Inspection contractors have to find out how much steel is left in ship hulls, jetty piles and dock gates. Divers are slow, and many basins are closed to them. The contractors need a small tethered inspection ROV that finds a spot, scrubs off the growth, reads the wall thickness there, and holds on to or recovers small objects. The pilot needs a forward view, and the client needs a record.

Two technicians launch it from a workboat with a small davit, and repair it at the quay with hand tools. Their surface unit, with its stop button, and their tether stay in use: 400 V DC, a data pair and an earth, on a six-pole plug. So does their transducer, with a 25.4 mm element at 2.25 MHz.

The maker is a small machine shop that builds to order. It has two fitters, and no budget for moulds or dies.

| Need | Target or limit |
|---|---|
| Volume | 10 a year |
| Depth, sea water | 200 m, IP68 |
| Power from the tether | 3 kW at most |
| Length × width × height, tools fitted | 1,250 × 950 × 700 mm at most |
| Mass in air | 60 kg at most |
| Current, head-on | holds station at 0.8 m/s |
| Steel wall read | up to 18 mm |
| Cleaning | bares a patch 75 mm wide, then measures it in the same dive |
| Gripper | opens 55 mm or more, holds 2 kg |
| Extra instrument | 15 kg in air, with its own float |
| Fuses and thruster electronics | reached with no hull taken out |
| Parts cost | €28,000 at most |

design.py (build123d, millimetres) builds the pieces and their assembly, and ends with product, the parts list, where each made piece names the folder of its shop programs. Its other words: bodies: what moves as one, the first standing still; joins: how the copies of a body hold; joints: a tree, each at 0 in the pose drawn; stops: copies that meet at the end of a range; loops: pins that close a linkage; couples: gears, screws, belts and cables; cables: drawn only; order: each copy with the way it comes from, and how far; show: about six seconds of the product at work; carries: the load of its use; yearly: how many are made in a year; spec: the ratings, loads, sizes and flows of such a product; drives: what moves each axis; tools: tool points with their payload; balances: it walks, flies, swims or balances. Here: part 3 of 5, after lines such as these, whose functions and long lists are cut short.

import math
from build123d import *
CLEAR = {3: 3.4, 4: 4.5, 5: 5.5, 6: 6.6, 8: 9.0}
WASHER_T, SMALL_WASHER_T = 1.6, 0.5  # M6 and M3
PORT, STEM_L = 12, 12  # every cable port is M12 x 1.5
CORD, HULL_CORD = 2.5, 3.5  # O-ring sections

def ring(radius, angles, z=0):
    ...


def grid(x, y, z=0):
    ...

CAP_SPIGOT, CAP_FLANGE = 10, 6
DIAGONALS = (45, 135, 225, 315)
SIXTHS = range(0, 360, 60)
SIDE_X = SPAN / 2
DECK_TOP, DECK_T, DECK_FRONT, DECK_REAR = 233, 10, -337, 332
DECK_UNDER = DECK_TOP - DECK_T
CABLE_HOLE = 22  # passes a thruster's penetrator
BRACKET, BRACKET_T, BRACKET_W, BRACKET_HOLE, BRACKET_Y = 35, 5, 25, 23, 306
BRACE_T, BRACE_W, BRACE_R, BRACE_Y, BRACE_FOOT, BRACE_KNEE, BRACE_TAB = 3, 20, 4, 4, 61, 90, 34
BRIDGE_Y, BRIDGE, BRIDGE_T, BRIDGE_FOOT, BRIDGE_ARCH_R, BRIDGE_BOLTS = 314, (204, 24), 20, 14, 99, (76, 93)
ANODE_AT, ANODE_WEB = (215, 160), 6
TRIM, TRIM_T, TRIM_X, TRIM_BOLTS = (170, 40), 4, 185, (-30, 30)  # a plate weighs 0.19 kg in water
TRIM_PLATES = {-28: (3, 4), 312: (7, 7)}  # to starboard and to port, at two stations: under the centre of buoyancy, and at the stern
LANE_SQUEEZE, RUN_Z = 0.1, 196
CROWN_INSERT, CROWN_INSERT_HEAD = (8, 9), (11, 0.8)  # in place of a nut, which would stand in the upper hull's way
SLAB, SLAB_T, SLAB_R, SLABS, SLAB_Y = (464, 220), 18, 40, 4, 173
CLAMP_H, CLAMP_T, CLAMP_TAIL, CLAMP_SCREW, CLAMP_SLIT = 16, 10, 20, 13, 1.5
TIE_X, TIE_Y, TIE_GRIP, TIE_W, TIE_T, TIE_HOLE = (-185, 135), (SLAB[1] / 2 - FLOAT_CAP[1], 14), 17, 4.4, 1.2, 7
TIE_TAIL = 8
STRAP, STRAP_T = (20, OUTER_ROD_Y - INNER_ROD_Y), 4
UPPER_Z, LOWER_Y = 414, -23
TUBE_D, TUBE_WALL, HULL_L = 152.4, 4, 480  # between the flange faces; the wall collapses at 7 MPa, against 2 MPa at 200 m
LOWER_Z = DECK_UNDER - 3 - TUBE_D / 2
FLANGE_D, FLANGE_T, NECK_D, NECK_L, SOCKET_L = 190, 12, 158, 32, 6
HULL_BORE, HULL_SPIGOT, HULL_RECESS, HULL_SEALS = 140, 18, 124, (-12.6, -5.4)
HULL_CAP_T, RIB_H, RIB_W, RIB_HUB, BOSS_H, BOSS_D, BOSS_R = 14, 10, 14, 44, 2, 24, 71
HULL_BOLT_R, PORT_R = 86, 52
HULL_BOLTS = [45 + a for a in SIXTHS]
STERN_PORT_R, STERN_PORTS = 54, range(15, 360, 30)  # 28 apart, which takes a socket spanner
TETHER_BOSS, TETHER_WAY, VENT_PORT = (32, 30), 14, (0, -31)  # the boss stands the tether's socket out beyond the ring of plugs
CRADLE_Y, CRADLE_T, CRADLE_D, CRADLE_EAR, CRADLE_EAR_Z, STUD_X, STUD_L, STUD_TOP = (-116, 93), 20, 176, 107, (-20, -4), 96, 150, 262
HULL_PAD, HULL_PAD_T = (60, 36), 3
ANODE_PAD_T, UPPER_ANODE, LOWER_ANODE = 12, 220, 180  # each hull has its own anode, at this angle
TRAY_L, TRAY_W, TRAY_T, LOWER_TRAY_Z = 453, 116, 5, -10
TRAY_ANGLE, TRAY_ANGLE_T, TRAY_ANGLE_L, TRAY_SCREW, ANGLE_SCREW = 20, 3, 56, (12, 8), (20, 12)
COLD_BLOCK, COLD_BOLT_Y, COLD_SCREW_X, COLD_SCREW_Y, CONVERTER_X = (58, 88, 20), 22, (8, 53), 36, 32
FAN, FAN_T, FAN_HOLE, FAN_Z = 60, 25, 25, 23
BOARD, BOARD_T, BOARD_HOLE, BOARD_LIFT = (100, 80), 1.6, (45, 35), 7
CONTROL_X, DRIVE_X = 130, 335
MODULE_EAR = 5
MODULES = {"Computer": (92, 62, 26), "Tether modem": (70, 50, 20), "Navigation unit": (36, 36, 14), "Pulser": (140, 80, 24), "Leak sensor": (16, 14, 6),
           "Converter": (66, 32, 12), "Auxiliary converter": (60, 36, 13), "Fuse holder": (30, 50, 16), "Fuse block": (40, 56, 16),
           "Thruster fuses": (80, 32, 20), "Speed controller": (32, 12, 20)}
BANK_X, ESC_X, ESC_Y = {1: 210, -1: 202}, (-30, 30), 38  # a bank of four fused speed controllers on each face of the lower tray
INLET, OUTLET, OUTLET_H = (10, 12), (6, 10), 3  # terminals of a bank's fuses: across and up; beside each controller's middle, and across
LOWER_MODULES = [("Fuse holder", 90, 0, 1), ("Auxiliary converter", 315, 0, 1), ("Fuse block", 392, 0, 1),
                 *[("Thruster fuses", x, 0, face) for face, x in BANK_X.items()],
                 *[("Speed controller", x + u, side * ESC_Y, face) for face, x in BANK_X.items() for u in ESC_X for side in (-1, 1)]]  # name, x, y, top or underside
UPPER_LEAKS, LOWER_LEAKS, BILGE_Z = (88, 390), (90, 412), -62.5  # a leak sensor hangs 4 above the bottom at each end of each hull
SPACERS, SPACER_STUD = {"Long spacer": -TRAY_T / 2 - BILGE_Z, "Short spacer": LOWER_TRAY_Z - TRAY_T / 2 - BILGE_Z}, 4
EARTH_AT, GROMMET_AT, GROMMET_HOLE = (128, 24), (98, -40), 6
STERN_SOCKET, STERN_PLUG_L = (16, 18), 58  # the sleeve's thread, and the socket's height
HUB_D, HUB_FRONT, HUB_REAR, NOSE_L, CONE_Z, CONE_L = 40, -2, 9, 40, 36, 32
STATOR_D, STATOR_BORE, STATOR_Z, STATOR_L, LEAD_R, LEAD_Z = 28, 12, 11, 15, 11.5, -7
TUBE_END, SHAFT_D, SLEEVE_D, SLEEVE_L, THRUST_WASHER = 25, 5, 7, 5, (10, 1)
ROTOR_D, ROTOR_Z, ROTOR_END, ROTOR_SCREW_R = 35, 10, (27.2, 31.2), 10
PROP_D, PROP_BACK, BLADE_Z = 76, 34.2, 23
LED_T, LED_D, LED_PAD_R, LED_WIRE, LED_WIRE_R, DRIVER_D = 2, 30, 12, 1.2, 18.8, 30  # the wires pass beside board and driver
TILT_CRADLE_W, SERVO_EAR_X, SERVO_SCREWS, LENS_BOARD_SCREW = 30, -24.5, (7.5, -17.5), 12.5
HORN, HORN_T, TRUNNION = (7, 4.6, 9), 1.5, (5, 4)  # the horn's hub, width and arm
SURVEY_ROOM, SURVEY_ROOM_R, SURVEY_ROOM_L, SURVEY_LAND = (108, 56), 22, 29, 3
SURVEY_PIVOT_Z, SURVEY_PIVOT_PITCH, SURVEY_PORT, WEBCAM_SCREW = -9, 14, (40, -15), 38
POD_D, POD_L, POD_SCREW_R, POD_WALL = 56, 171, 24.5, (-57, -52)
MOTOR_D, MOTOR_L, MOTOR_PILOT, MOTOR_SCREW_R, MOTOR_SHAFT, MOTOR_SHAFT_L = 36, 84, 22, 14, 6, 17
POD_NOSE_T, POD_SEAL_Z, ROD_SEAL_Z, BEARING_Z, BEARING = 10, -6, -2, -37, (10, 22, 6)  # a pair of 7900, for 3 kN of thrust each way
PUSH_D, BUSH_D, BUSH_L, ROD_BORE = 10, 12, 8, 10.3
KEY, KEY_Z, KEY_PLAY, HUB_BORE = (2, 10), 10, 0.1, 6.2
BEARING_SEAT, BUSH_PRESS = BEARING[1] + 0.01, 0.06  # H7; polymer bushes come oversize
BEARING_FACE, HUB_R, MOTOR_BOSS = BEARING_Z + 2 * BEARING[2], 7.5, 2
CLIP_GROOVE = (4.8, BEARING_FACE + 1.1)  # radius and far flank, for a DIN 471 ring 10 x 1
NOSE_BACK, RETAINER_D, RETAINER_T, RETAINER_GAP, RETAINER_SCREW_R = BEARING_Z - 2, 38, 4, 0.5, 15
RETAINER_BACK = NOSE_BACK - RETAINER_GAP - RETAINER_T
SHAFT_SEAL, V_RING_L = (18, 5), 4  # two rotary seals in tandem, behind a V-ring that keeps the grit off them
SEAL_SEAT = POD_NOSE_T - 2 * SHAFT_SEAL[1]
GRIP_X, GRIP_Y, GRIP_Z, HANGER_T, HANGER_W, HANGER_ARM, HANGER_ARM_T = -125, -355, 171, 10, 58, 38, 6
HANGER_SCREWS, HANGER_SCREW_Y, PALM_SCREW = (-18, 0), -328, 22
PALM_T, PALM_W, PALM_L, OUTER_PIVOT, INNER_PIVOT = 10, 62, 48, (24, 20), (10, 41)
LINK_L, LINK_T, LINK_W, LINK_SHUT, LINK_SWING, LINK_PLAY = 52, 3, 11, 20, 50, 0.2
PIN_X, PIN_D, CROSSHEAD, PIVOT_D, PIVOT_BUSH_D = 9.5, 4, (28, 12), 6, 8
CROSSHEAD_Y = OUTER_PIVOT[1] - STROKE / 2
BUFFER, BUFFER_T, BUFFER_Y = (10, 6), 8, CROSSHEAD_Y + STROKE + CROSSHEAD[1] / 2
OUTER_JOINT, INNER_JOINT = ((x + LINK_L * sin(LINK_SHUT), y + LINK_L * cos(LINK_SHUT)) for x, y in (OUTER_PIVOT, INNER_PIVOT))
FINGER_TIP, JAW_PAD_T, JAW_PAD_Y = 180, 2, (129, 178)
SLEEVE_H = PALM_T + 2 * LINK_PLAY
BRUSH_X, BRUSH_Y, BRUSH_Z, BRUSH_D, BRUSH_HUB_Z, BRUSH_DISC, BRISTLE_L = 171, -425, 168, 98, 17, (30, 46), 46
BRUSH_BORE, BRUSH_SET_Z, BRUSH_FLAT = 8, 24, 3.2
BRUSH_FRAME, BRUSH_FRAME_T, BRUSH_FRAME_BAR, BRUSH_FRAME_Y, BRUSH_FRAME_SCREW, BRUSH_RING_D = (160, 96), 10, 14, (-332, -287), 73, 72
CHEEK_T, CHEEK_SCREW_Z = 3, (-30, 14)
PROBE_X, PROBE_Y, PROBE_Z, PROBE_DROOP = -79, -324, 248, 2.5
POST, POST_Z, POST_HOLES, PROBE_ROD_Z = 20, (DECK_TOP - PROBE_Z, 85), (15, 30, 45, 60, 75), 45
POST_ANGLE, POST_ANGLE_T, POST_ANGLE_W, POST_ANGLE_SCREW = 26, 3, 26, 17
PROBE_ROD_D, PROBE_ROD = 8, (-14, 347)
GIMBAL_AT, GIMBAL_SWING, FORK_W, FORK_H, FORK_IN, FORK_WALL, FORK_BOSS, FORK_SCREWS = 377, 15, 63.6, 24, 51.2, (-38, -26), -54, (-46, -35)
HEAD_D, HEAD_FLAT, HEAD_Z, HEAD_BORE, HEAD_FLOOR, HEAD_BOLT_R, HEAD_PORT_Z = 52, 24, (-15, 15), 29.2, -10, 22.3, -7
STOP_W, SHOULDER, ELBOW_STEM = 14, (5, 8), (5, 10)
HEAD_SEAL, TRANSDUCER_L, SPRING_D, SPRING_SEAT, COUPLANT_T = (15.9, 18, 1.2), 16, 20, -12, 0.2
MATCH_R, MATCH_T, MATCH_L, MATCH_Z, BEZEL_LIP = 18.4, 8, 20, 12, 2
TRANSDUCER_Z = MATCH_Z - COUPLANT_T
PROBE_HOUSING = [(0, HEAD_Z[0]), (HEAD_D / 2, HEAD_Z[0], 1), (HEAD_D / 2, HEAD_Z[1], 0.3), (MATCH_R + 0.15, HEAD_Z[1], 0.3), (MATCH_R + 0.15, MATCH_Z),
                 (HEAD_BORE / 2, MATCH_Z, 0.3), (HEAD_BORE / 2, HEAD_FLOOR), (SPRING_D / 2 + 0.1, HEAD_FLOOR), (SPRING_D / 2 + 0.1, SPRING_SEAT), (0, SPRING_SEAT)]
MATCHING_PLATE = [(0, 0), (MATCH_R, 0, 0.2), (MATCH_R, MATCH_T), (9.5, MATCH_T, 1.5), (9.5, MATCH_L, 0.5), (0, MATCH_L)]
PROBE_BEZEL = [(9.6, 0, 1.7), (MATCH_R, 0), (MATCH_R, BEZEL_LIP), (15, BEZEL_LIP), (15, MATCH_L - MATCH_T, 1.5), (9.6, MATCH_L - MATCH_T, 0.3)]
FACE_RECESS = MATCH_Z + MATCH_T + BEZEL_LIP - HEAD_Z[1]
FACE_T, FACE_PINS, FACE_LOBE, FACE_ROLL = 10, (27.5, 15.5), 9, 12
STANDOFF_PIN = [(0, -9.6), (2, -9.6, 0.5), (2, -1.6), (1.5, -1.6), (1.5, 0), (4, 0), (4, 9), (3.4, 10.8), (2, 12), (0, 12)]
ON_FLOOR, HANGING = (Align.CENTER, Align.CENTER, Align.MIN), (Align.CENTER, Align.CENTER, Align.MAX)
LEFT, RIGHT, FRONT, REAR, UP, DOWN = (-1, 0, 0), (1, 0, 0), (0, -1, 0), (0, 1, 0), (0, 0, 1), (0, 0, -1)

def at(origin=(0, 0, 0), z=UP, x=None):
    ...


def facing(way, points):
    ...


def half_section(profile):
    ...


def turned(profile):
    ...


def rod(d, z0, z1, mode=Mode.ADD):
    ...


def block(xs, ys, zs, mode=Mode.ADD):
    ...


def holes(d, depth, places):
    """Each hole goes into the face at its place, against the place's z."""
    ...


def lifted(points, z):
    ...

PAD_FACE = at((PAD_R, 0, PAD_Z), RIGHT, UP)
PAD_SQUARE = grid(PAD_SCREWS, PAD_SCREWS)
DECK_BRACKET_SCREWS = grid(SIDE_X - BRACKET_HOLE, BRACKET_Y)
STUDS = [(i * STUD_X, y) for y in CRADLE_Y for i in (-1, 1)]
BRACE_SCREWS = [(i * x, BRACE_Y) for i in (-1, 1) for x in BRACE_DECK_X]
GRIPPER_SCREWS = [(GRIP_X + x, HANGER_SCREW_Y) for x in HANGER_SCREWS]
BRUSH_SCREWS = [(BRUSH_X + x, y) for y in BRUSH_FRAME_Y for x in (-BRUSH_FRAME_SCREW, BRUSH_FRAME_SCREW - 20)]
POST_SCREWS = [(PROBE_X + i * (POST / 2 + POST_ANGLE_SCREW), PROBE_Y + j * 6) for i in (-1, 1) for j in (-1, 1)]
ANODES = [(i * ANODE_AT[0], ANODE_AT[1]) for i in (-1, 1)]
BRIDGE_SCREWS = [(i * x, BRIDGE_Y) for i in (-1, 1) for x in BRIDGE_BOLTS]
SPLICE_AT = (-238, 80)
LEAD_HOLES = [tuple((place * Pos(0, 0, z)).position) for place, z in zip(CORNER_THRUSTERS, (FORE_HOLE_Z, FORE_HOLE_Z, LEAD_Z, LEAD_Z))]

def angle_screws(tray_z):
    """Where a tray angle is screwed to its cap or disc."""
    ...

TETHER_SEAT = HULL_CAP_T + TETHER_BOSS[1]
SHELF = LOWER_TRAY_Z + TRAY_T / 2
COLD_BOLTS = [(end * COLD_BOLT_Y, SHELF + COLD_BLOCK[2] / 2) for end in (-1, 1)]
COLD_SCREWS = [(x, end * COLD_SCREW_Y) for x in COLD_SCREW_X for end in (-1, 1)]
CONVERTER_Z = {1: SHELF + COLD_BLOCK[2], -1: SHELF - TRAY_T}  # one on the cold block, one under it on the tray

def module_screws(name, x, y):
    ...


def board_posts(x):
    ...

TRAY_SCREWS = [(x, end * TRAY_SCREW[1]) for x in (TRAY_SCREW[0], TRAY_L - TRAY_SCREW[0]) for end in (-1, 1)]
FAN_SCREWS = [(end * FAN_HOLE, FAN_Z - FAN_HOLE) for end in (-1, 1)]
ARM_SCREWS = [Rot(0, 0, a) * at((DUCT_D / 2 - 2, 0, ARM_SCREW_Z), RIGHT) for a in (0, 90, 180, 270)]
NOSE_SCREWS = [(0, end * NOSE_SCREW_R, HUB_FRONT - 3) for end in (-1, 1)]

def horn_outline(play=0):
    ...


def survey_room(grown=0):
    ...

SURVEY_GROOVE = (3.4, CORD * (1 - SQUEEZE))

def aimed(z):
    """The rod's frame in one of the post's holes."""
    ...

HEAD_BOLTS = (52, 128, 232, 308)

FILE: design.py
def make_probe_housing():
    with BuildPart() as housing:
        revolve(half_section(PROBE_HOUSING), Axis.Z)
        with BuildSketch(Plane.XY.offset(MATCH_Z)):
            Circle(HEAD_SEAL[1])
            Circle(HEAD_SEAL[0], mode=Mode.SUBTRACT)
        extrude(amount=-HEAD_SEAL[2], mode=Mode.SUBTRACT)
        for side in (-1, 1):
            block((side * HEAD_FLAT, side * HEAD_D), (-HEAD_D, HEAD_D), HEAD_Z, Mode.SUBTRACT)
            holes(5, 6.5, [at((side * HEAD_FLAT, 0, 0), (side, 0, 0))])
        block((-HEAD_D, HEAD_D), (-HEAD_D, -HEAD_FLAT), HEAD_Z, Mode.SUBTRACT)
        holes(ELBOW_STEM[0], HEAD_FLAT, [at((0, -HEAD_FLAT, HEAD_PORT_Z), FRONT)])
        holes(3.2, HEAD_Z[1] - HEAD_Z[0], ring(HEAD_BOLT_R, HEAD_BOLTS, HEAD_Z[1]))
    return housing.part


def make_matching_plate():
    return turned(MATCHING_PLATE)


def make_probe_bezel():
    return turned(PROBE_BEZEL)


PIN_SEATS = [tuple((Rot(0, 0, FACE_ROLL) * Pos(point)).position) for point in grid(*FACE_PINS, FACE_T)]


def make_probe_face():
    with BuildPart() as plate:
        with BuildSketch() as face:
            Circle(HEAD_D / 2)
            for x, y, _ in PIN_SEATS[:2]:
                SlotCenterPoint((0, 0), (x, y), 2 * FACE_LOBE)
            fillet([corner for corner in face.vertices() if abs(Vector(corner).length - HEAD_D / 2) < 0.01], 3.5)
        extrude(amount=FACE_T)
        rod(2 * MATCH_R + 0.3, 0, FACE_RECESS, Mode.SUBTRACT)
        rod(2 * PROBE_BEZEL[3][0] + 0.2, 0, FACE_T, Mode.SUBTRACT)
        holes(4, FACE_T, PIN_SEATS)
        holes(3.2, FACE_T, ring(HEAD_BOLT_R, HEAD_BOLTS, FACE_T))
    return plate.part


def make_standoff_pin():
    return turned(STANDOFF_PIN)


PROBE_SPRING = (SPRING_D, 1.2, TRANSDUCER_Z - TRANSDUCER_L - SPRING_SEAT)  # outside, wire, fitted length


def make_probe_spring():
    with BuildPart() as spring:
        rod(PROBE_SPRING[0], 0, PROBE_SPRING[2])
        rod(PROBE_SPRING[0] - 2 * PROBE_SPRING[1], 0, PROBE_SPRING[2], Mode.SUBTRACT)
    return spring.part


# ================================================================ Bought parts

ACROSS_FLATS = {3: 5.5, 4: 7, 5: 8, 6: 10}


def hexagon(across, z0, z1, mode=Mode.ADD):
    with BuildSketch(Plane.XY.offset(z0)) as face:
        RegularPolygon(across / 2, 6, major_radius=False)
    extrude(face.sketch, z1 - z0, mode=mode)


def cap_screw(d, length):
    head = {3: 5.5, 4: 7, 5: 8.5, 6: 10}[d] / 2
    with BuildPart() as screw:
        revolve(half_section([(0, -length), (d / 2, -length, 0.1 * d), (d / 2, 0), (head, 0), (head, d, 0.08 * d), (0, d)]), Axis.Z)
        hexagon({3: 2.5, 4: 3, 5: 4, 6: 5}[d], 0.45 * d, d, Mode.SUBTRACT)
    return screw.part


def button_screw(d, length):
    head, high = {3: 5.7, 4: 7.6, 5: 9.5, 6: 10.5}[d] / 2, 0.55 * d
    with BuildPart() as screw:
        revolve(half_section([(0, -length), (d / 2, -length, 0.1 * d), (d / 2, 0), (head, 0), (head, 0.15 * high), (0.8 * head, 0.6 * high), (0.42 * head, high), (0, high)]), Axis.Z)
        hexagon({3: 2, 4: 2.5, 5: 3, 6: 3.5}[d], 0.4 * high, high, Mode.SUBTRACT)
    return screw.part


def flat_screw(d, length):
    with BuildPart() as screw:
        revolve(half_section([(0, -length), (d / 2, -length, 0.1 * d), (d / 2, -0.62 * d), (1.12 * d, 0), (0, 0)]), Axis.Z)
        hexagon({3: 2, 5: 3}[d], -0.5 * d, 0, Mode.SUBTRACT)
    return screw.part


def set_screw(d, length):
    with BuildPart() as screw:
        revolve(half_section([(0, -length), (d / 2, -length, 0.12 * d), (d / 2, 0), (0, 0)]), Axis.Z)
        hexagon(d / 2, -0.4 * length, 0, Mode.SUBTRACT)
    return screw.part


def tapping_screw(d, length):
    return turned([(0, -length), (0.3, -length), (d / 2, 0.8 * d - length), (d / 2, 0), (0.95 * d, 0), (0.95 * d, 0.48 * d), (0.62 * d, 0.82 * d), (0, 0.82 * d)])


def shoulder_screw(d, length):
    """The origin is the step from which the thread, one size smaller, stands out."""
    radius, core, head = d / 2 - 0.01, (d - 1) / 2, d / 2 + 2
    with BuildPart() as screw:
        revolve(half_section([(0, -5), (core, -5, 0.4), (core, 0), (radius, 0), (radius, length), (head, length), (head, length + 2.5, 0.8), (0, length + 2.5)]), Axis.Z)
        hexagon(d / 2, length + 0.5, length + 2.5, Mode.SUBTRACT)
    return screw.part


def crown_insert():
    """Its head lies on the side plate's inner face."""
    (d, length), (head_d, head_t) = CROWN_INSERT, CROWN_INSERT_HEAD
    return turned([(3, -length), (d / 2, -length, 0.4), (d / 2, 0), (head_d / 2, 0), (head_d / 2, head_t, 0.4), (3, head_t)])


def lock_nut(d):
    high, collar = {3: (2.4, 4), 4: (3.2, 5), 5: (4.7, 6.2), 6: (5.2, 7)}[d]
    with BuildPart() as nut:
        hexagon(ACROSS_FLATS[d], 0, high)
        rod(0.92 * ACROSS_FLATS[d], high, collar)
        rod(d, 0, collar, Mode.SUBTRACT)
    return nut.part


def sleeve(bore, d, z0, z1):
    return turned([(bore / 2, z0), (d / 2, z0), (d / 2, z1), (bore / 2, z1)])


def pin(d, z0, z1):
    return turned([(0, z0), (d / 2, z0, 0.1 * d), (d / 2, z1, 0.1 * d), (0, z1)])


def grooved_pin(d, length, grooves=(1 / 3, 2 / 3)):
    with BuildPart() as dowel:
        add(pin(d, 0, length))
        rod(d + 0.08, grooves[0] * length, grooves[1] * length)
    return dowel.part


def retaining_ring():
    with BuildPart() as clip:
        with BuildSketch():
            Circle(6.4)
            with Locations((6.6, 1.9), (6.6, -1.9)):
                Circle(1.6)
                Circle(0.75, mode=Mode.SUBTRACT)
            Circle(CLIP_GROOVE[0], mode=Mode.SUBTRACT)
            Rectangle(10, 0.8, align=(Align.MIN, Align.CENTER), mode=Mode.SUBTRACT)
        extrude(amount=1)
    return clip.part


def o_ring(bore, cord):
    with BuildPart() as seal:
        Torus((bore + cord) / 2, cord / 2)
    return seal.part

def shaft_seal():
    """Its steel case is pressed in; the lip points toward the sea, whose pressure closes it."""
    lip, outside, width = PUSH_D / 2 - 0.02, (SHAFT_SEAL[0] + BUSH_PRESS) / 2, SHAFT_SEAL[1]
    return turned([(lip + 0.3, 0), (outside, 0, 0.3), (outside, width), (outside - 1, width), (outside - 1, 1.5), (lip + 1, 1.5),
                   (lip + 0.7, width - 0.6), (lip, width - 0.6), (lip, width - 1.6), (lip + 0.3, 1.5)])


def v_ring():
    """As it is sold: its body stretches over the shaft, and its lip bends back on the nose's face."""
    grip, lip = PUSH_D / 2 - 0.5, -0.7
    return turned([(grip, 1.6), (10, lip), (10.6, lip), (10.6, lip + 0.7), (6.5, 2), (8.5, 2), (8.5, V_RING_L), (grip, V_RING_L)])


def survey_seal():
    path = survey_room(SURVEY_LAND + SURVEY_GROOVE[0] / 2).wire()
    with BuildPart() as seal:
        with BuildSketch(Plane(path @ 0, z_dir=path % 0)):
            Circle(CORD / 2)
        sweep(path=path)
    return seal.part


def cable_tie():
    """Down the cap's edge, which is y = 0, round the rack strap, and up again through slabs and cap."""
    low, high = -CLAMP_H - STRAP_T, (SLABS + 1) * SLAB_T
    front, back = 0, TIE_GRIP
    with BuildPart() as tie:
        with BuildSketch(Plane.YZ):
            with Locations(((front + back) / 2, (low + high) / 2)):
                RectangleRounded(back - front + 2 * TIE_T, high - low + 2 * TIE_T, TIE_T)
                Rectangle(back - front, high - low, mode=Mode.SUBTRACT)
        extrude(amount=TIE_W / 2, both=True)
        block((-3.5, 3.5), (front - 5, front - 0.2), (high - 3, high + 3))
        block((-TIE_W / 2, TIE_W / 2), (front - 3, front - 3 + TIE_T), (high, high + TIE_TAIL))
    return tie.part


def stator():
    """Nine wound teeth, potted, with the three leads brought forward through the base."""
    with BuildPart() as core:
        with BuildSketch(Plane.XY.offset(STATOR_Z)):
            Circle(STATOR_D / 2)
            with PolarLocations(STATOR_D / 2, 9, 20):
                Rectangle(9, 1.4, mode=Mode.SUBTRACT)
            Circle(STATOR_BORE / 2, mode=Mode.SUBTRACT)
        extrude(amount=STATOR_L)
        with Locations((LEAD_R, 0, 0)):
            rod(5, LEAD_Z - 3, STATOR_Z + 1)
    return core.part


def rotor():
    with BuildPart() as bell:
        revolve(half_section([(ROTOR_D / 2 - 1.2, ROTOR_Z), (ROTOR_D / 2, ROTOR_Z), (ROTOR_D / 2, ROTOR_END[1], 0.5), (SHAFT_D / 2, ROTOR_END[1]),
                              (SHAFT_D / 2, ROTOR_END[0]), (ROTOR_D / 2 - 1.2, ROTOR_END[0])]), Axis.Z)
        with BuildSketch(Plane.XY.offset(STATOR_Z)):
            with PolarLocations(STATOR_D / 2 + 1.5, 12):
                Rectangle(2.2, 6)
        extrude(amount=STATOR_L)
        holes(3, ROTOR_END[1] - ROTOR_END[0], ring(ROTOR_SCREW_R, (0, 180), ROTOR_END[1]))
    return bell.part


def thruster_bush():
    outside = (SLEEVE_D + BUSH_PRESS) / 2
    return turned([(SHAFT_D / 2 + 0.01, -SLEEVE_L + 0.5), (outside, -SLEEVE_L + 0.5, 0.3), (outside, 0), (5.5, 0), (5.5, 1), (SHAFT_D / 2 + 0.01, 1)])


def shaft_collar():
    with BuildPart() as collar:
        add(sleeve(SHAFT_D, 12, -3, 3))
        holes(3, 6, [at((6, 0, 0), RIGHT)])
    return collar.part


def port_fitting(profile, across=17):
    """A fitting with an M12 x 1.5 stem below z = 0 and its own face seal under the hexagon."""
    with BuildPart() as fitting:
        revolve(half_section([(0, -STEM_L), (PORT / 2, -STEM_L, 0.8), (PORT / 2, 0), *profile]), Axis.Z)
        hexagon(across, 0, 6)
    return fitting.part


PENETRATOR_L, SMALL_PLUG_L, LARGE_PLUG_L = 18, 78, 98
SMALL_COUPLING, LARGE_COUPLING = 12, 18  # the fine threads that lock the upper hull's plugs into their sockets


def penetrator():
    return port_fitting([(7, 6), (7, PENETRATOR_L, 1.5), (0, PENETRATOR_L)])


def vent_plug():
    return port_fitting([(7.5, 6), (7.5, 12, 1), (4, 12), (4, 15, 1), (0, 15)])


def depth_sensor():
    return port_fitting([(8, 6), (8, 14, 1), (2, 14), (2, 11), (0, 11)])


def socket(across, coupling):
    return port_fitting([(across / 2 - 1, 6), (across / 2 - 1, 16), (coupling / 2, 16), (coupling / 2, 8), (0, 8)], across)


def tether_socket():
    return port_fitting([(11, 6), (11, 30, 1), (8, 30), (8, 16), (0, 16)], 24)


def stern_socket():
    thread_d, top = STERN_SOCKET
    return port_fitting([(thread_d / 2, 6), (thread_d / 2, top, 0.8), (0, top)])


def stern_plug():
    """Moulded onto its lead, which stays still while the loose sleeve is screwed down; the sleeve is drawn in one with it"""
    thread_d, top = STERN_SOCKET
    return turned([(0, top), (thread_d / 2, top), (thread_d / 2, 8), (10, 8, 0.5), (10, 32, 1), (7.5, 32), (7.5, 42), (5.8, STERN_PLUG_L), (0, STERN_PLUG_L)])


def small_plug():
    """Its loose coupling screw is drawn in one with it"""
    return turned([(0, 9), (SMALL_COUPLING / 2, 9, 0.5), (SMALL_COUPLING / 2, 16), (8, 16), (8, 46, 1), (6, 48), (4.5, SMALL_PLUG_L), (0, SMALL_PLUG_L)])


def large_plug():
    return turned([(0, 9), (7, 9), (7, 18), (11.5, 18), (11.5, 58), (14, 58), (14, 72, 1), (12, 76), (7.5, 90), (6.5, LARGE_PLUG_L), (0, LARGE_PLUG_L)])


def locking_sleeve():
    return turned([(7, 9), (LARGE_COUPLING / 2, 9, 0.5), (LARGE_COUPLING / 2, 16), (14.2, 16, 1), (14.2, 34), (13, 34), (13, 37), (14.2, 37), (14.2, 58),
                   (11.5, 58), (11.5, 18), (7, 18)])


def module(name):
    length, width, height = MODULES[name]
    with BuildPart() as unit:
        Box(length + 4 * MODULE_EAR, min(width, 14), 2, align=ON_FLOOR)
        with BuildSketch():
            RectangleRounded(length, width, 2)
        extrude(amount=height)
        if length > 80:
            with Locations((0, 0, height)):
                with GridLocations(0, 6, 1, width // 6 - 1):
                    Box(length - 30, 3, 4, mode=Mode.SUBTRACT)
        holes(CLEAR[3], 2, lifted(module_screws(name, 0, 0), 2))
    return unit.part


def thruster_fuses():
    """Two screw clamps take the converter's leads, and eight those of the controllers; four blade fuses stand between them."""
    length, _, height = MODULES["Thruster fuses"]
    with BuildPart() as unit:
        add(module("Thruster fuses"))
        with Locations(*facing(LEFT, [(-length / 2, side * INLET[0], INLET[1]) for side in (-1, 1)])):
            rod(11, 0, OUTLET_H)
        with Locations(*[(x + u, v, height) for x in ESC_X for u, v, _ in grid(*OUTLET)]):
            rod(7, 0, OUTLET_H)
        with Locations((0, 0, height)):
            with GridLocations(9, 0, 4, 1):
                Box(5, 19, 6, align=ON_FLOOR)
    return unit.part


def hex_spacer(length):
    with BuildPart() as spacer:
        hexagon(ACROSS_FLATS[3], 0, length)
        rod(3, -SPACER_STUD, 0)
        holes(3, 7, [(0, 0, length)])
    return spacer.part


def tray_grommet():
    bore, grip, lip, rim = 1.5, *(GROMMET_HOLE / 2 + more for more in (0.1, 0.6, 1.5))
    return turned([(bore, -TRAY_T - 1.5), (grip - 0.3, -TRAY_T - 1.5), (lip, -TRAY_T), (grip, -TRAY_T), (grip, 0), (rim, 0), (rim, 1.5, 0.5), (bore, 1.5)])


def deck_grommet():
    """It is pushed in from above, and its lip springs out under the deck."""
    bore, grip, lip, rim = 3.2, *(CABLE_HOLE / 2 + more for more in (0.1, 0.6, 1.5))
    return turned([(bore, -DECK_T - 1.5), (grip - 0.6, -DECK_T - 1.5), (lip, -DECK_T), (grip, -DECK_T), (grip, 0), (rim, 0), (rim, 1.5, 0.5), (bore, 1.5)])


def fan():
    with BuildPart() as unit:
        with BuildSketch():
            RectangleRounded(FAN, FAN, 4)
            Circle(FAN / 2 - 1.5, mode=Mode.SUBTRACT)
            Circle(FAN / 5)
        extrude(amount=FAN_T)
        with BuildSketch():
            for angle in (45, 135):
                Rectangle(FAN, 3, rotation=angle)
        extrude(amount=3)
        with Locations(*[Rot(0, 0, a) * Pos(FAN / 3 - 1, 0, FAN_T / 2 + 2) * Rot(45, 0, 0) for a in SIXTHS]):
            Box(FAN / 4 + 2, 14, 1)
        holes(CLEAR[4], FAN_T, grid(FAN_HOLE, FAN_HOLE, FAN_T))
    return unit.part


def earth_lug():
    with BuildPart() as lug:
        rod(8, 0, 0.8)
        block((-2, 2), (-9, 0), (0, 0.8))
        block((-2, 2), (-16, -8), (0, 4))
        rod(4.3, 0, 0.8, Mode.SUBTRACT)
    return lug.part


def led_module():
    with BuildPart() as led:
        rod(LED_D, 0, LED_T)
        rod(13, LED_T, LED_T + 1)
        for side in (-1, 1):
            block((side * (LED_PAD_R - 3), side * LED_PAD_R), (-1.5, 1.5), (LED_T, LED_T + LED_WIRE))  # solder on the pads
    return led.part


def led_driver():
    return sleeve(6, DRIVER_D, 0, 8)


def servo_case():
    """The output's axis is x."""
    with BuildPart() as case:
        block((-38, -19), (-4.5, 4.5), (-15, 5))
        block((SERVO_EAR_X - 1.5, SERVO_EAR_X), (-4.5, 4.5), (-20, 10))
        holes(2.4, 1.5, facing(LEFT, [(SERVO_EAR_X - 1.5, 0, z) for z in SERVO_SCREWS]))
        holes(4, 3, [at((-19, 0, 0), RIGHT)])
    return case.part


def servo_output():
    """The output shaft, with the horn that is screwed on its spline."""
    with BuildPart() as shaft:
        with Locations(at((0, 0, 0), RIGHT)):
            rod(3.96, -22, -TILT_CRADLE_W / 2)
            rod(HORN[0], -18.5, -TILT_CRADLE_W / 2)
        extrude(horn_outline(), HORN_T)
    return shaft.part


def pilot_camera():
    with BuildPart() as camera:
        block((-10, 10), (-15.5, 15.5), (-9, -7.4))
        block((-8, 8), (-8, 8), (-7.4, 2))
        revolve(half_section([(0, 2), (7, 2), (7, 9), (10, 11), (10, 19, 0.6), (7.5, 19), (7, 17.5), (4, 18.5), (0, 19)]), Axis.Z)
        holes(2.4, 1.6, [(0, end * LENS_BOARD_SCREW, -7.4) for end in (-1, 1)])
    return camera.part


def survey_camera():
    with BuildPart() as camera:
        block((-WEBCAM_SCREW - 4, WEBCAM_SCREW + 4), (-5, 5), (0, 2))
        with BuildSketch():
            RectangleRounded(64, 27, 6)
        extrude(amount=23)
        for side in (-1, 1):
            block((-31, 31), (side * 13, side * 18), (14, 17))
            block((-31, 31), (side * 16.5, side * 18), (14, 26))
        rod(15, 20, 23, Mode.SUBTRACT)
        rod(8, 20, 22)
        holes(CLEAR[3], 2, [(end * WEBCAM_SCREW, 0, 2) for end in (-1, 1)])
    return camera.part


def gear_motor():
    with BuildPart() as motor:
        revolve(half_section([(0, -MOTOR_L), (MOTOR_D / 2 - 0.3, -MOTOR_L, 1), (MOTOR_D / 2 - 0.3, -27), (MOTOR_D / 2, -27), (MOTOR_D / 2, 0, 0.4), (MOTOR_PILOT / 2, 0),
                              (MOTOR_PILOT / 2, MOTOR_BOSS, 0.3), (MOTOR_SHAFT / 2, MOTOR_BOSS), (MOTOR_SHAFT / 2, -10), (0, -10)]), Axis.Z)
        holes(3, 7, ring(MOTOR_SCREW_R, DIAGONALS))
    return motor.part


def motor_shaft():
    """With the key that it is sold with."""
    with BuildPart() as shaft:
        rod(MOTOR_SHAFT - 0.02, -10, MOTOR_SHAFT_L)
        with BuildSketch(Plane.YZ):
            with Locations((0, KEY_Z)):
                SlotOverall(KEY[1], KEY[0], rotation=90)
        extrude(amount=MOTOR_SHAFT / 2 + 0.8)
    return shaft.part


def brush():
    back, front = BRUSH_DISC
    with BuildPart() as disc:
        revolve(half_section([(BRUSH_BORE / 2, BRUSH_HUB_Z), (13, BRUSH_HUB_Z, 1), (13, back), (BRUSH_D / 2, back, 2), (BRUSH_D / 2, front, 1), (0, front), (0, front - 3), (BRUSH_BORE / 2, front - 3)]), Axis.Z)
        tufts = [Rot(0, 0, 360 * (k + count / 16) / count) * Pos(radius, 0, front - 1) * Rot(0, splay, 0)
                 for radius, count, splay in ((42, 26, -4), (32, 20, -3), (22, 13, -2), (12, 7, -1)) for k in range(count)]
        with Locations(*tufts):
            Cone(2.8, 4, BRISTLE_L, align=ON_FLOOR)
        holes(5, 13, [at((13, 0, BRUSH_SET_Z), RIGHT)])
    return disc.part


def transducer():
    return turned([(0, -TRANSDUCER_L), (14.5, -TRANSDUCER_L, 1), (14.5, 0, 0.5), (0, 0)])


def couplant():
    """The film of gel that the spring squeezes between transducer and matching plate"""
    return turned([(0, 0), (14, 0), (14, COUPLANT_T), (0, COUPLANT_T)])


ELBOW_DROP, ELBOW_L = 8, 22


def probe_elbow():
    """A potted right-angle outlet: the stem is along z, the lead leaves along x."""
    with BuildPart() as elbow:
        revolve(half_section([(0, -ELBOW_STEM[1]), (ELBOW_STEM[0] / 2, -ELBOW_STEM[1], 0.5), (ELBOW_STEM[0] / 2, 0), (6, 0),
                              (6, ELBOW_DROP + 5, 2), (0, ELBOW_DROP + 5)]), Axis.Z)
        with Locations(at((0, 0, ELBOW_DROP), RIGHT)):
            Cone(4.6, 3.8, ELBOW_L, align=ON_FLOOR)
    return elbow.part


def eye_bolt():
    with BuildPart() as eye:
        rod(8, -13, 0)
        rod(20, 0, 6)
        with Locations((0, 0, 18)):
            Torus(14, 4, rotation=(0, 90, 0))
    return eye.part


def anode():
    return turned([(2.75, 0), (20, 0), (18, 12, 2), (5.5, 12), (5.5, ANODE_WEB), (2.75, ANODE_WEB)])


SPLICE_D, SPLICE_H = 46, 48


def splice_pot():
    """The cable is cast into it."""
    with BuildPart() as pot:
        revolve(half_section([(0, -SPLICE_H), (SPLICE_D / 2, -SPLICE_H, 4), (SPLICE_D / 2, 0, 1), (2.5, 0), (2.5, -12), (0, -12)]), Axis.Z)
        holes(6.4, 2 * SPLICE_D, [at((0, SPLICE_D, RUN_Z - DECK_UNDER), REAR)])
    return pot.part


# ================================================================ Where each copy goes, and in which order
# Screws in metal threads go in with medium thread-locker, through-bolts have lock nuts, and seals, keys and the lead screw are greased.
# Round the acrylic windows, which thread-locker would crack, the screws go in dry, on a nylon locking patch.
# Cold block, converters and speed controllers are set on thermal paste.

PLACES, BODIES, JOINS, ORDER, CABLES = {}, {"frame": []}, [], [], []


def point(place, spot=(0, 0, 0)):
    return [round(v, 4) for v in (place * Pos(spot)).position]


def heading(place, way=UP):
    return [round(v, 5) for v in ((place * Pos(way)).position - place.position).normalized()]


class Unit:
    """A sub-assembly. Places, ways and cable corners are given in its own frame."""

    def __init__(self, name, place=Location()):
        self.name, self.place, self.steps = name, place, []

    def copy(self, piece, place, body):
        PLACES.setdefault(piece, []).append(self.place * (place if isinstance(place, Location) else Pos(place)))
        name = f"{piece}-{len(PLACES[piece])}"
        if body:
            BODIES.setdefault(body, []).append(name)
        return name

    def step(self, names, way, travel):
        self.steps.append({"put": names} | ({"from": heading(self.place, way), "travel": travel} if way else {}))

    def put(self, piece, place=(0, 0, 0), way=None, travel=40, body=None, join=None):
        name = self.copy(piece, place, body)
        self.step([name], way, travel)
        if join:
            JOINS.append([name, *join])
        return name

    def put_unit(self, parts, place, way=None, travel=40):
        """The parts of one bought unit, as (piece, body)."""
        names = [self.copy(piece, place, body) for piece, body in parts]
        self.step(names, way, travel)
        return names

    def fasten(self, piece, places, travel=None, body=None, join=None):
        """Screws, nuts, pins and fittings, each along its own axis."""
        names, ways = [], {}
        for place in places:
            place = place if isinstance(place, Location) else Pos(place)
            names.append(self.copy(piece, place, body))
            ways.setdefault(tuple(heading(place)), []).append(names[-1])
        length = piece.rpartition("x")[2]
        for way, some in ways.items():
            self.step(some, way, travel or (float(length) + 3 if length[:1].isdigit() else 16))
        JOINS.extend([name, *join] for name in names if join)
        return names

    def slip_in(self, piece, places, travel, sides, aside=40):
        """Fasteners in a tight spot: each comes in from its side, and then along its axis."""
        for place, side in zip(places, sides):
            ways = ((heading(self.place * place), travel), (heading(self.place, side), aside))
            self.steps.append({"put": [self.copy(piece, place, None)], "path": [[round(v * far, 2) for v in way] for way, far in ways]})

    def take(self, unit, way=None, travel=60, path=None):
        ORDER.append({"group": unit.name, "steps": unit.steps})
        self.step(["@" + unit.name], way, travel)
        if path:
            self.steps[-1]["path"] = path

    def cable(self, d, corners, finish="black rubber", ends=("frame", "frame"), widest=60):
        """A cable along straight runs. Each corner is rounded as widely as its runs allow, or its fourth number."""
        spots = [Vector(point(self.place, tuple(corner)[:3])) for corner in corners]
        runs = [b - a for a, b in zip(spots, spots[1:])]
        cuts = [0, *(math.tan(math.radians(a.get_angle(b)) / 2) for a, b in zip(runs, runs[1:])), 0]
        through = [(spots[0], runs[0])]
        for k in range(1, len(runs)):
            before, after = runs[k - 1].normalized(), runs[k].normalized()
            radius = min(widest, *tuple(corners[k])[3:], *(runs[i].length / (cuts[i] + cuts[i + 1]) for i in (k - 1, k)))
            middle = spots[k] + (after - before).normalized() * radius * (math.hypot(1, cuts[k]) - 1)
            through += [(spots[k] - before * radius * cuts[k], before), *[(middle, before + after)] * (cuts[k] > 0.3), (spots[k] + after * radius * cuts[k], after)]
        through.append((spots[-1], runs[-1]))
        kept = [through[0]]
        for spot, way in through[1:-1]:
            if min((spot - kept[-1][0]).length, (spot - spots[-1]).length) > 1.5:
                kept.append((spot, way))
        kept.append(through[-1])
        bodies = [ends[0], *[ends[0] if ends[0] == ends[1] else "frame"] * (len(kept) - 2), ends[1]]
        CABLES.append({"d": d, "finish": finish,
                       "through": [[body, [round(v, 2) for v in spot], [round(v, 4) for v in way.normalized()]] for body, (spot, way) in zip(bodies, kept)]})

    def pair(self, d, corners, apart, **words):
        """A red and a black core side by side."""
        for side, colour in ((1, "red rubber"), (-1, "black rubber")):
            self.cable(d, [Vector(corner) + Vector(apart) * (side * 0.55 * d) for corner in corners], colour, **words)


def forward(x, y, z):
    """A frame whose z looks ahead and whose y is up."""
    return at((x, y, z), FRONT, RIGHT)


def close_housing(unit, cap, seal, length, screw_r, inside=None):
    """An end cap with its O-ring and penetrator, and whatever stands on it."""
    back = at((0, 0, -length), DOWN, RIGHT)
    lid = Unit(unit.name + " cap", unit.place)
    lid.put(cap, back)
    lid.put(seal, back * Pos(0, 0, -CAP_SPIGOT / 2), UP, 10)
    lid.fasten("Penetrator", [back * Pos(0, 0, CAP_FLANGE)])
    if inside:
        inside(lid)
    unit.take(lid, DOWN, length if inside else 15)
    unit.fasten("Cap screw M3x12", [back * Pos(spot) for spot in ring(screw_r, DIAGONALS, CAP_FLANGE)])


def glaze(unit, window, seal, thick, rim, screws):
    pane = Unit(unit.name + " window", unit.place)
    pane.put(window)
    pane.put(seal, (0, 0, -thick / 2), DOWN, thick)
    unit.take(pane, UP, thick + 3)
    unit.put(rim, way=UP, travel=10)
    unit.fasten("Flat screw M3x12", screws)


def thruster(name, place, propeller):
    unit = Unit(name + " thruster", place)
    base = unit.put("Thruster base")
    unit.fasten("Thruster bush", [at((0, 0, HUB_FRONT), DOWN), at((0, 0, TUBE_END))], 8, join=(base, "press"))
    motor = [unit.put("Stator", way=UP, travel=40, join=(base, "glue"))]
    bell = Unit(name + " rotor", place)
    motor.append(bell.put("Rotor", body=name))
    bell.put("Thruster shaft", way=UP, travel=45, body=name, join=(motor[1], "press"))
    bell.put("Thrust washer", (0, 0, ROTOR_END[0] - THRUST_WASHER[1]), DOWN, 40, name, (motor[1], "glue"))  # bedded in epoxy; it runs on the bush's flange
    bell.put(propeller, way=UP, travel=25, body=name)
    bell.fasten("Flat screw M3x6", ring(ROTOR_SCREW_R, (0, 180), PROP_BACK), body=name)
    unit.take(bell, UP, 42)
    collar = Pos(0, 0, HUB_FRONT - 4.2) * Rot(0, 0, 90)
    unit.put("Shaft collar", collar, DOWN, 12, name)
    unit.fasten("Set screw M3x3", [collar * at((SHAFT_D / 2 + 2.98, 0, 0), RIGHT)], body=name)
    unit.put("Thruster nose", way=DOWN, travel=15)
    unit.fasten("Tapping screw 2.9x9.5", facing(DOWN, NOSE_SCREWS), 40)
    duct = unit.put("Duct", way=UP, travel=40)
    unit.fasten("Tapping screw 2.9x9.5", ARM_SCREWS)
    unit.fasten("Insert M3x5", [PAD_FACE * Pos(spot) for spot in PAD_SQUARE], join=(duct, "press"))  # knurled, and melted in
    unit.put("Thruster foot", PAD_FACE, RIGHT, 10)
    THRUSTERS[name] = (place, motor)
    return unit


def hull(name, place, service_cap, blind_end, anode_angle):
    """z runs along the hull toward its service cap, y is up. Gives the welded shell and both ends."""
    unit, ends = Unit(name, place), (Pos(0, 0, HULL_L / 2), Rot(0, 180, 0) * Pos(0, 0, HULL_L / 2))
    unit.tube = unit.put("Hull tube")
    for end in ends:
        unit.put("Hull flange", end, heading(end), 15, join=(unit.tube, "weld"))  # TIG, all round
    unit.anode_seat = Rot(0, 0, anode_angle) * at((TUBE_D / 2, 0, 0), RIGHT, UP)
    unit.fasten("Anode pad", [unit.anode_seat], join=(unit.tube, "weld"))  # TIG fillets
    caps = []
    for end, piece, label in zip(ends, (service_cap, blind_end), ("service cap", "far cap")):
        cap = Unit(f"{name} {label}", place * end)
        cap.put(piece)
        for z in HULL_SEALS[::-1]:
            cap.put("O-ring 134x3.5", (0, 0, z), DOWN, HULL_SPIGOT + 4)
        caps.append(cap)
    return unit, ends, caps


def close_hull(unit, end, contents, travel, through_bolts=True):
    unit.take(contents, heading(end), travel)
    behind = [end * at(spot, DOWN) for spot in ring(HULL_BOLT_R, HULL_BOLTS, -FLANGE_T)]
    outward = [heading(end, spot) for spot in ring(1, HULL_BOLTS)]
    if through_bolts:
        unit.fasten("Cap screw M5x35", [end * Pos(spot) for spot in ring(HULL_BOLT_R, HULL_BOLTS, HULL_CAP_T)])
        unit.slip_in("Lock nut M5", behind, 11, outward)
    else:
        unit.slip_in("Cap screw M5x25", behind, 26, outward)


def protect(unit):
    """The zinc lies on bare metal; the caps share it through their bare faces and their bolts."""
    unit.fasten("Anode", [unit.anode_seat * Pos(0, 0, ANODE_PAD_T)])
    unit.fasten("Cap screw M5x12", [unit.anode_seat * Pos(0, 0, ANODE_PAD_T + ANODE_WEB)])


def port(angle, radius=PORT_R):
    return Pos(ring(radius, [angle], HULL_CAP_T)[0])


def screw_down(unit, label, seat):
    unit.put(label, seat, heading(seat), 20)
    unit.fasten("Cap screw M3x6", [seat * Pos(spot) for spot in lifted(module_screws(label, 0, 0), 2)])


def tray(name, cap, piece, z, modules, leaks, board, board_x, side, cooled=False):
    """x runs from the cap's floor into the hull, z is up; side says on which face the board stands."""
    unit = Unit(name, cap.place * at((0, 0, 0), REAR, DOWN))
    under = z - TRAY_T / 2
    unit.plate = unit.put(piece, (0, 0, under))
    posts = [at((x, y, z - side * TRAY_T / 2), (0, 0, side)) for x, y in board_posts(board_x)]
    unit.step([unit.copy("Standoff M3x12", post, None) for post in posts], (0, 0, -side), 15)
    JOINS.extend([post, unit.plate, "press"] for post in unit.steps[-1]["put"])  # self-clinching
    for x, way, screws in [(0, 1, TRAY_SCREWS[:2])] * (not cooled) + [(TRAY_L, -1, TRAY_SCREWS[2:])]:
        unit.put("Tray angle", at((x, 0, under), (0, way, 0), (way, 0, 0)), DOWN, 10)
        unit.fasten("Cap screw M4x8", facing(DOWN, lifted(screws, under - TRAY_ANGLE_T)))
    if cooled:
        unit.put("Cold block", (0, 0, SHELF), UP, 10)
        unit.fasten("Cap screw M4x12", facing(DOWN, lifted(COLD_SCREWS, under)))
        for face, height in CONVERTER_Z.items():
            screw_down(unit, "Converter", at((CONVERTER_X, 0, height), (0, 0, face), REAR))
        unit.take(cap, LEFT, 25)
        unit.fasten("Cap screw M5x65", [at((COLD_BLOCK[0], *spot), RIGHT) for spot in COLD_BOLTS])
    else:
        unit.take(cap, LEFT, 25)
        unit.fasten("Cap screw M4x10", [at((TRAY_ANGLE_T, y, height), RIGHT) for y, height, _ in angle_screws(z)], 30)
    end = Unit(name + " disc", unit.place * at((TRAY_L, 0, 0), RIGHT, REAR))
    end.put("Tray disc")
    if cooled:
        end.put("Fan", (0, FAN_Z, -FAN_T), DOWN, 10)
        end.fasten("Button screw M4x35", facing(DOWN, lifted(FAN_SCREWS, -FAN_T)))
    unit.take(end, RIGHT, 40)
    unit.fasten("Cap screw M4x12", [at((TRAY_L - TRAY_ANGLE_T, y, height), LEFT) for y, height, _ in angle_screws(z)])
    unit.board = at((board_x, 0, z + side * (TRAY_T / 2 + BOARD_LIFT)), (0, 0, side), RIGHT)
    unit.put(board, unit.board, (0, 0, side), 20)
    unit.fasten("Cap screw M3x6", [unit.board * Pos(spot) for spot in grid(*BOARD_HOLE, BOARD_T)])
    for label, x, y, face in modules:
        screw_down(unit, label, at((x, y, z + face * TRAY_T / 2), (0, 0, face), RIGHT))
    for x in leaks:
        unit.fasten("Short spacer" if cooled else "Long spacer", facing(DOWN, lifted(module_screws("Leak sensor", x, 0), under)))
        screw_down(unit, "Leak sensor", at((x, 0, BILGE_Z), DOWN, RIGHT))
    return unit


def plug_in(board, spot, rise):
    """The last two corners of a cable that ends in a board's connector."""
    return [point(board, (*spot, BOARD_T + rise)), point(board, (*spot, BOARD_T))]


def from_port(angle, run, far=False, radius=PORT_R):
    """The first two corners, in a tray's frame, of the tail inside a port."""
    x, y, _ = ring(radius, [angle])[0]
    stem = HULL_CAP_T - STEM_L
    return [(HULL_L + stem, x, y), (HULL_L - run, x, y)] if far else [(-stem, -x, y), (run, -x, y)]


def pod(name, place, motor, shaft, body, rotary=False):
    """The motor pod of gripper and brush, up to its nose screws."""
    unit = Unit(name, place)
    unit.body = unit.put("Pod body")
    unit.motor = unit.put_unit([(motor, None), (motor + " shaft", body)], (0, 0, POD_WALL[0]), DOWN, 135)
    unit.fasten("Cap screw M3x10", ring(MOTOR_SCREW_R, DIAGONALS, POD_WALL[1]), 65)
    close_housing(unit, "Pod cap", "O-ring 38x2.5", POD_L, POD_SCREW_R)
    front = Unit(name + " nose", place)
    if rotary:
        nose = front.put("Brush nose")
        front.put("Pod bush", (0, 0, SEAL_SEAT - BUSH_L), UP, 20, join=(nose, "press"))
        for z in (SEAL_SEAT, SEAL_SEAT + SHAFT_SEAL[1]):  # packed with grease between them
            front.put("Shaft seal", (0, 0, z), UP, 12, join=(nose, "press"))
    else:
        nose = front.put("Pod nose")
        front.put("O-ring 10x1.8", (0, 0, ROD_SEAL_Z), UP, 15)
        front.put("Pod bush", (0, 0, POD_NOSE_T - BUSH_L), UP, 10, join=(nose, "press"))
    front.put("O-ring 38x2.5", (0, 0, POD_SEAL_Z), DOWN, 25)
    spindle = Unit(name + " spindle", place)
    hub = spindle.put(shaft, body=body)
    for z in (BEARING_Z, BEARING_Z + BEARING[2]):  # face to face
        _, inner = spindle.put_unit([("Bearing outer ring", None), ("Bearing inner ring", body)], (0, 0, z), UP, 85)
        JOINS.append([inner, hub, "press"])
    spindle.put("Retaining ring", (0, 0, BEARING_FACE), UP, 80, body, (hub, "snap"))
    front.take(spindle, DOWN, 85)
    front.put("Bearing retainer", way=DOWN, travel=20)
    front.fasten("Cap screw M3x10", facing(DOWN, ring(RETAINER_SCREW_R, DIAGONALS, RETAINER_BACK)))
    unit.take(front, UP, 60)
    if rotary:
        unit.put("V-ring", (0, 0, POD_NOSE_T), UP, 35, body, (hub, "press"))
    unit.pair(2, [(0, 0, STEM_L - POD_L - CAP_FLANGE), (0, 0, POD_WALL[0] - MOTOR_L)], RIGHT)
    return unit


THRUSTERS = {}
vehicle = Unit("vehicle")
vehicle.put("Deck", (0, 0, DECK_UNDER))
for x, y, _ in DECK_BRACKET_SCREWS:
    side = math.copysign(1, x)
    vehicle.put("Deck bracket", at((side * SIDE_X, y, DECK_TOP), (0, side, 0), (-side, 0, 0)), UP)
vehicle.fasten("Cap screw M6x14", lifted(DECK_BRACKET_SCREWS, DECK_TOP + BRACKET_T))
vehicle.put("Tether bridge", forward(0, BRIDGE_Y + BRIDGE_T / 2, DECK_TOP), UP)
vehicle.fasten("Cap screw M6x25", lifted(BRIDGE_SCREWS, DECK_TOP + BRIDGE_FOOT))
vehicle.fasten("Eye bolt", [(0, BRIDGE_Y, DECK_TOP + BRIDGE[1])])  # anchors the tether; the vehicle is hoisted by the side plates' ovals
vehicle.fasten("Anode", facing(DOWN, lifted(ANODES, DECK_UNDER)))  # their seats are masked when the deck is anodised
vehicle.fasten("Cap screw M5x16", facing(DOWN, lifted(ANODES, DECK_UNDER - ANODE_WEB)))
vehicle.put("Splice pot", (*SPLICE_AT, DECK_UNDER), DOWN)
vehicle.fasten("Button screw M5x20", [(*SPLICE_AT, DECK_TOP)])
vehicle.fasten("Deck grommet", lifted(LEAD_HOLES, DECK_TOP), join=("Deck-1", "press"))
# The stern weights balance the tools at the nose, and set the pitch. Those amidships set the buoyancy, and leave the pitch alone.
# So trimmed it swims level to about a degree, and lifts 0.2 kg in the sea; for fresh water the seven plates amidships come off.
for y, stacks in TRIM_PLATES.items():
    for side, plates in zip((-1, 1), stacks):
        for k in range(1, plates + 1):
            vehicle.put("Trim weight", (side * TRIM_X, y, DECK_UNDER - k * TRIM_T), DOWN)
        length = (plates * TRIM_T + DECK_T) // 5 * 5
        vehicle.fasten(f"Cap screw M6x{length}", facing(DOWN, [(side * (TRIM_X + x), y, DECK_UNDER - plates * TRIM_T) for x in TRIM_BOLTS]))
for side in (-1, 1):
    vehicle.put("Brace", at((side * SIDE_X, BRACE_Y, DECK_UNDER), (0, side, 0), (-side, 0, 0)), DOWN)
vehicle.fasten("Button screw M5x12", facing(DOWN, lifted(BRACE_SCREWS, DECK_UNDER - BRACE_T)))

# ---------------------------------------------------------------- Lower hull: power and drives

# For service the stern plugs and six bolts come out; the cap is jacked off, and draws astern with the whole tray while the hull stays strapped in.
lower, ends, (stern, bow) = hull("lower hull", at((0, LOWER_Y, LOWER_Z), REAR, LEFT), "Stern cap", "Nose cap", LOWER_ANODE)
STERN_LEADS = dict(zip(("fore starboard", "starboard", "power", "signal", "port", "fore port",
                        "aft port", "fore lift", "brush", "gripper", "aft lift", "aft starboard"), STERN_PORTS))
LINK_PORTS = [port(angle, STERN_PORT_R) for name, angle in STERN_LEADS.items() if name in ("power", "signal")]
MOTOR_PORTS = [port(angle, STERN_PORT_R) for name, angle in STERN_LEADS.items() if name not in ("power", "signal")]
stern.fasten("Tether socket", [(0, 0, TETHER_SEAT)])
stern.fasten("Vent plug", [(*VENT_PORT, HULL_CAP_T)])
stern.fasten("Motor socket", MOTOR_PORTS)
stern.fasten("Link socket", LINK_PORTS)
power = tray("power tray", stern, "Lower tray", LOWER_TRAY_Z, LOWER_MODULES, LOWER_LEAKS, "Drive board", DRIVE_X, -1, cooled=True)
for piece, z in (("Lock washer", 0), ("Earth lug", 0.6)):
    power.put(piece, (*EARTH_AT, SHELF + z), UP, 10)
power.fasten("Cap screw M4x6", [(*EARTH_AT, SHELF + 1.4)])
power.fasten("Tray grommet", [(*GROMMET_AT, SHELF)], 10, join=(power.plate, "press"))
close_hull(lower, ends[0], power, TRAY_L + 15)
close_hull(lower, ends[1], bow, 25, through_bolts=False)
protect(lower)
for y in CRADLE_Y:
    vehicle.put("Hull pad", (0, y, DECK_UNDER - HULL_PAD_T), DOWN, 20, join=("Deck-1", "glue"))
vehicle.take(lower, DOWN, 25)
for y in CRADLE_Y:
    vehicle.put("Hull cradle", forward(0, y + CRADLE_T / 2, LOWER_Z), DOWN, 50)
vehicle.fasten("Stud M6x150", lifted(STUDS, STUD_TOP))
for z, way in ((DECK_TOP, 1), (LOWER_Z + CRADLE_EAR_Z[0], -1)):
    vehicle.fasten("Washer M6", facing((0, 0, way), lifted(STUDS, z)), 32)
    vehicle.fasten("Lock nut M6", facing((0, 0, way), lifted(STUDS, z + way * WASHER_T)), 32)

# ---------------------------------------------------------------- Gripper

gripper = Unit("gripper", forward(GRIP_X, GRIP_Y, GRIP_Z))

HAND = at((0, 0, 0), REAR, LEFT)  # z up, y forward
gripper.put("Gripper hanger")
palm = gripper.put("Palm", HAND * Pos(0, 0, -PALM_T / 2), UP, 20)
gripper.fasten("Pivot bush", [HAND * Pos(side * x, y, -PALM_T / 2) for x, y in (OUTER_PIVOT, INNER_PIVOT) for side in (-1, 1)], join=(palm, "press"))
buffer = gripper.put("Buffer", HAND * Pos(0, BUFFER_Y + BUFFER[1] / 2, -BUFFER_T / 2), REAR, 12, join=(palm, "glue"))
gripper.fasten("Flat screw M5x20", facing(DOWN, [(end * PALM_SCREW, 0, -HANGER_T) for end in (-1, 1)]), 42)
crosshead = gripper.put("Crosshead", HAND * Pos(0, CROSSHEAD_Y, -PALM_T / 2), FRONT, 20, "push rod")
grip_pod = pod("gripper pod", gripper.place * Pos(0, 0, -HANGER_T - POD_NOSE_T), "Gripper motor", "Lead screw", "grip screw")
push_rod = grip_pod.put("Push rod", way=UP, travel=35, body="push rod")
gripper.take(grip_pod, DOWN, 60)
gripper.fasten("Cap screw M3x25", ring(POD_SCREW_R, DIAGONALS))
gripper.fasten("Grooved pin 3x10", [HAND * Pos(0, CROSSHEAD_Y, -PALM_T / 2)], body="push rod", join=(push_rod, "press"))
gripper.fasten("Grooved pin 4x18", [HAND * Pos(side * PIN_X, CROSSHEAD_Y, -9) for side in (-1, 1)], body="push rod", join=(crosshead, "press"))
HANDS = {"right": HAND, "left": HAND * Rot(0, 180, 0)}  # the left half is the right one turned over
jaw_pads = []
for name, half in HANDS.items():
    links = (("Outer link", f"{name} crank", OUTER_PIVOT, OUTER_JOINT), ("Inner link", f"{name} link", INNER_PIVOT, INNER_JOINT))
    over, below = heading(half), heading(half, DOWN)
    for piece, body, pivot, joint in links:
        gripper.put("Pivot sleeve", half * Pos(*pivot, -SLEEVE_H / 2), over, 14, body)
        gripper.put(piece, half * Pos(*pivot, -SLEEVE_H / 2 - LINK_T) * Rot(0, 0, 90 - LINK_SHUT), below, 8, body)
        gripper.put("Pivot sleeve", half * Pos(*joint, -SLEEVE_H / 2), over, 14, body)
    jaw = Unit(f"{name} jaw", gripper.place * half)
    finger = jaw.put("Finger", (0, 0, -PALM_T / 2), body=f"{name} finger")
    jaw.fasten("Pivot bush", lifted([OUTER_JOINT, INNER_JOINT], -PALM_T / 2), body=f"{name} finger", join=(finger, "press"))
    jaw_pads.append(jaw.put("Jaw pad", at((0, sum(JAW_PAD_Y) / 2, 0), RIGHT, REAR), LEFT, 10, f"{name} finger", (finger, "glue")))
    gripper.take(jaw, over, 20)
    for piece, body, pivot, joint in links:
        gripper.put(piece, half * Pos(*pivot, SLEEVE_H / 2) * Rot(0, 0, 90 - LINK_SHUT), over, 8, body)
        eyes = [point(half, (*eye, 0)) for eye in (pivot, joint)]
        gripper.fasten("Button screw M4x22", [at((x, SLEEVE_H / 2 + LINK_T, z), REAR) for x, _, z in eyes], body=body)
        gripper.fasten("Lock nut M4", [at((x, -SLEEVE_H / 2 - LINK_T, z), FRONT) for x, _, z in eyes], body=body)
vehicle.take(gripper, FRONT, 240)
vehicle.fasten("Button screw M5x16", lifted(GRIPPER_SCREWS, DECK_TOP))

# ---------------------------------------------------------------- Cleaning brush

cleaner = pod("brush pod", forward(BRUSH_X, BRUSH_Y, BRUSH_Z), "Brush motor", "Brush shaft", "brush", rotary=True)
cleaner.fasten("Cap screw M3x16", ring(POD_SCREW_R, DIAGONALS, POD_NOSE_T))
FRAME_Z = [BRUSH_Y - y for y in BRUSH_FRAME_Y]
for z in FRAME_Z:
    cleaner.put("Brush frame", (0, 0, z - BRUSH_FRAME_T / 2), DOWN, 170)
for side in (-1, 1):
    cheek = at((side * BRUSH_FRAME[0] / 2, 0, sum(FRAME_Z) / 2), (side, 0, 0), (0, 0, -side))
    cleaner.put("Frame cheek", cheek, (side, 0, 0), 15)
    cleaner.fasten("Button screw M4x10", [at((side * (BRUSH_FRAME[0] / 2 + CHEEK_T), y, z), (side, 0, 0)) for y in CHEEK_SCREW_Z for z in FRAME_Z])
cleaner.fasten("Set screw M6x12", [at((0, -POD_D / 2 - 12, z), FRONT) for z in FRAME_Z])
cleaner.put("Brush", way=UP, travel=35, body="brush")
cleaner.fasten("Set screw M5x8", [at((BRUSH_FLAT + 8, 0, BRUSH_SET_Z), RIGHT)], body="brush")
vehicle.take(cleaner, DOWN, 30)
vehicle.fasten("Button screw M5x16", lifted(BRUSH_SCREWS, DECK_TOP))

# ---------------------------------------------------------------- Thickness probe

for side in (-1, 1):
    vehicle.put("Post angle", at((PROBE_X + side * POST / 2, PROBE_Y, DECK_TOP), (0, -side, 0), (side, 0, 0)), UP)
vehicle.fasten("Button screw M4x12", lifted(POST_SCREWS, DECK_TOP + POST_ANGLE_T))
boom = Unit("probe", Pos(PROBE_X, PROBE_Y, PROBE_Z))
ALONG_ROD = aimed(PROBE_ROD_Z) * forward(0, 0, 0)
GIMBAL = ALONG_ROD * Pos(0, 0, GIMBAL_AT)
head = Unit("probe head", boom.place * GIMBAL)
housing = head.put("Probe housing", body="probe head")
HEAD_PIVOTS = [at((side * HEAD_FLAT, 0, 0), (side, 0, 0)) for side in (-1, 1)]
head.fasten("Insert M4x6", HEAD_PIVOTS, body="probe head", join=(housing, "press"))  # knurled, and melted in
ELBOW = at((0, -HEAD_FLAT, HEAD_PORT_Z), FRONT, DOWN)
head.put("Probe elbow", ELBOW, FRONT, 12, "probe head")
head.put("Probe spring", (0, 0, SPRING_SEAT), UP, 30, "probe head")
for piece, z in (("Transducer", TRANSDUCER_Z), ("Couplant", TRANSDUCER_Z), ("O-ring 32x1.5", MATCH_Z + 0.75 - HEAD_SEAL[2]), ("Matching plate", MATCH_Z),
                 ("Probe bezel", MATCH_Z + MATCH_T), ("Probe face", HEAD_Z[1])):
    head.put(piece, (0, 0, z), UP, 22, "probe head")
head.fasten("Cap screw M3x45", ring(HEAD_BOLT_R, HEAD_BOLTS, HEAD_Z[1] + FACE_T), body="probe head")
head.fasten("Lock nut M3", facing(DOWN, ring(HEAD_BOLT_R, HEAD_BOLTS, HEAD_Z[0])), body="probe head")
head.fasten("Standoff pin", [(x, y, z + HEAD_Z[1]) for x, y, z in PIN_SEATS], body="probe head")
friction_ring, _ = head.fasten("O-ring 5x2", [pivot * Pos(0, 0, (FORK_IN / 2 - HEAD_FLAT) / 2) for pivot in HEAD_PIVOTS], body="probe head")
boom.put("Probe post")
boom.put("Probe rod", ALONG_ROD, heading(ALONG_ROD), 30)
boom.fasten("Cap screw M5x10", [at((-PROBE_ROD_D / 2 - 10, 0, PROBE_ROD_Z), LEFT)])
fork = boom.put("Probe fork", GIMBAL, heading(ALONG_ROD), 30)
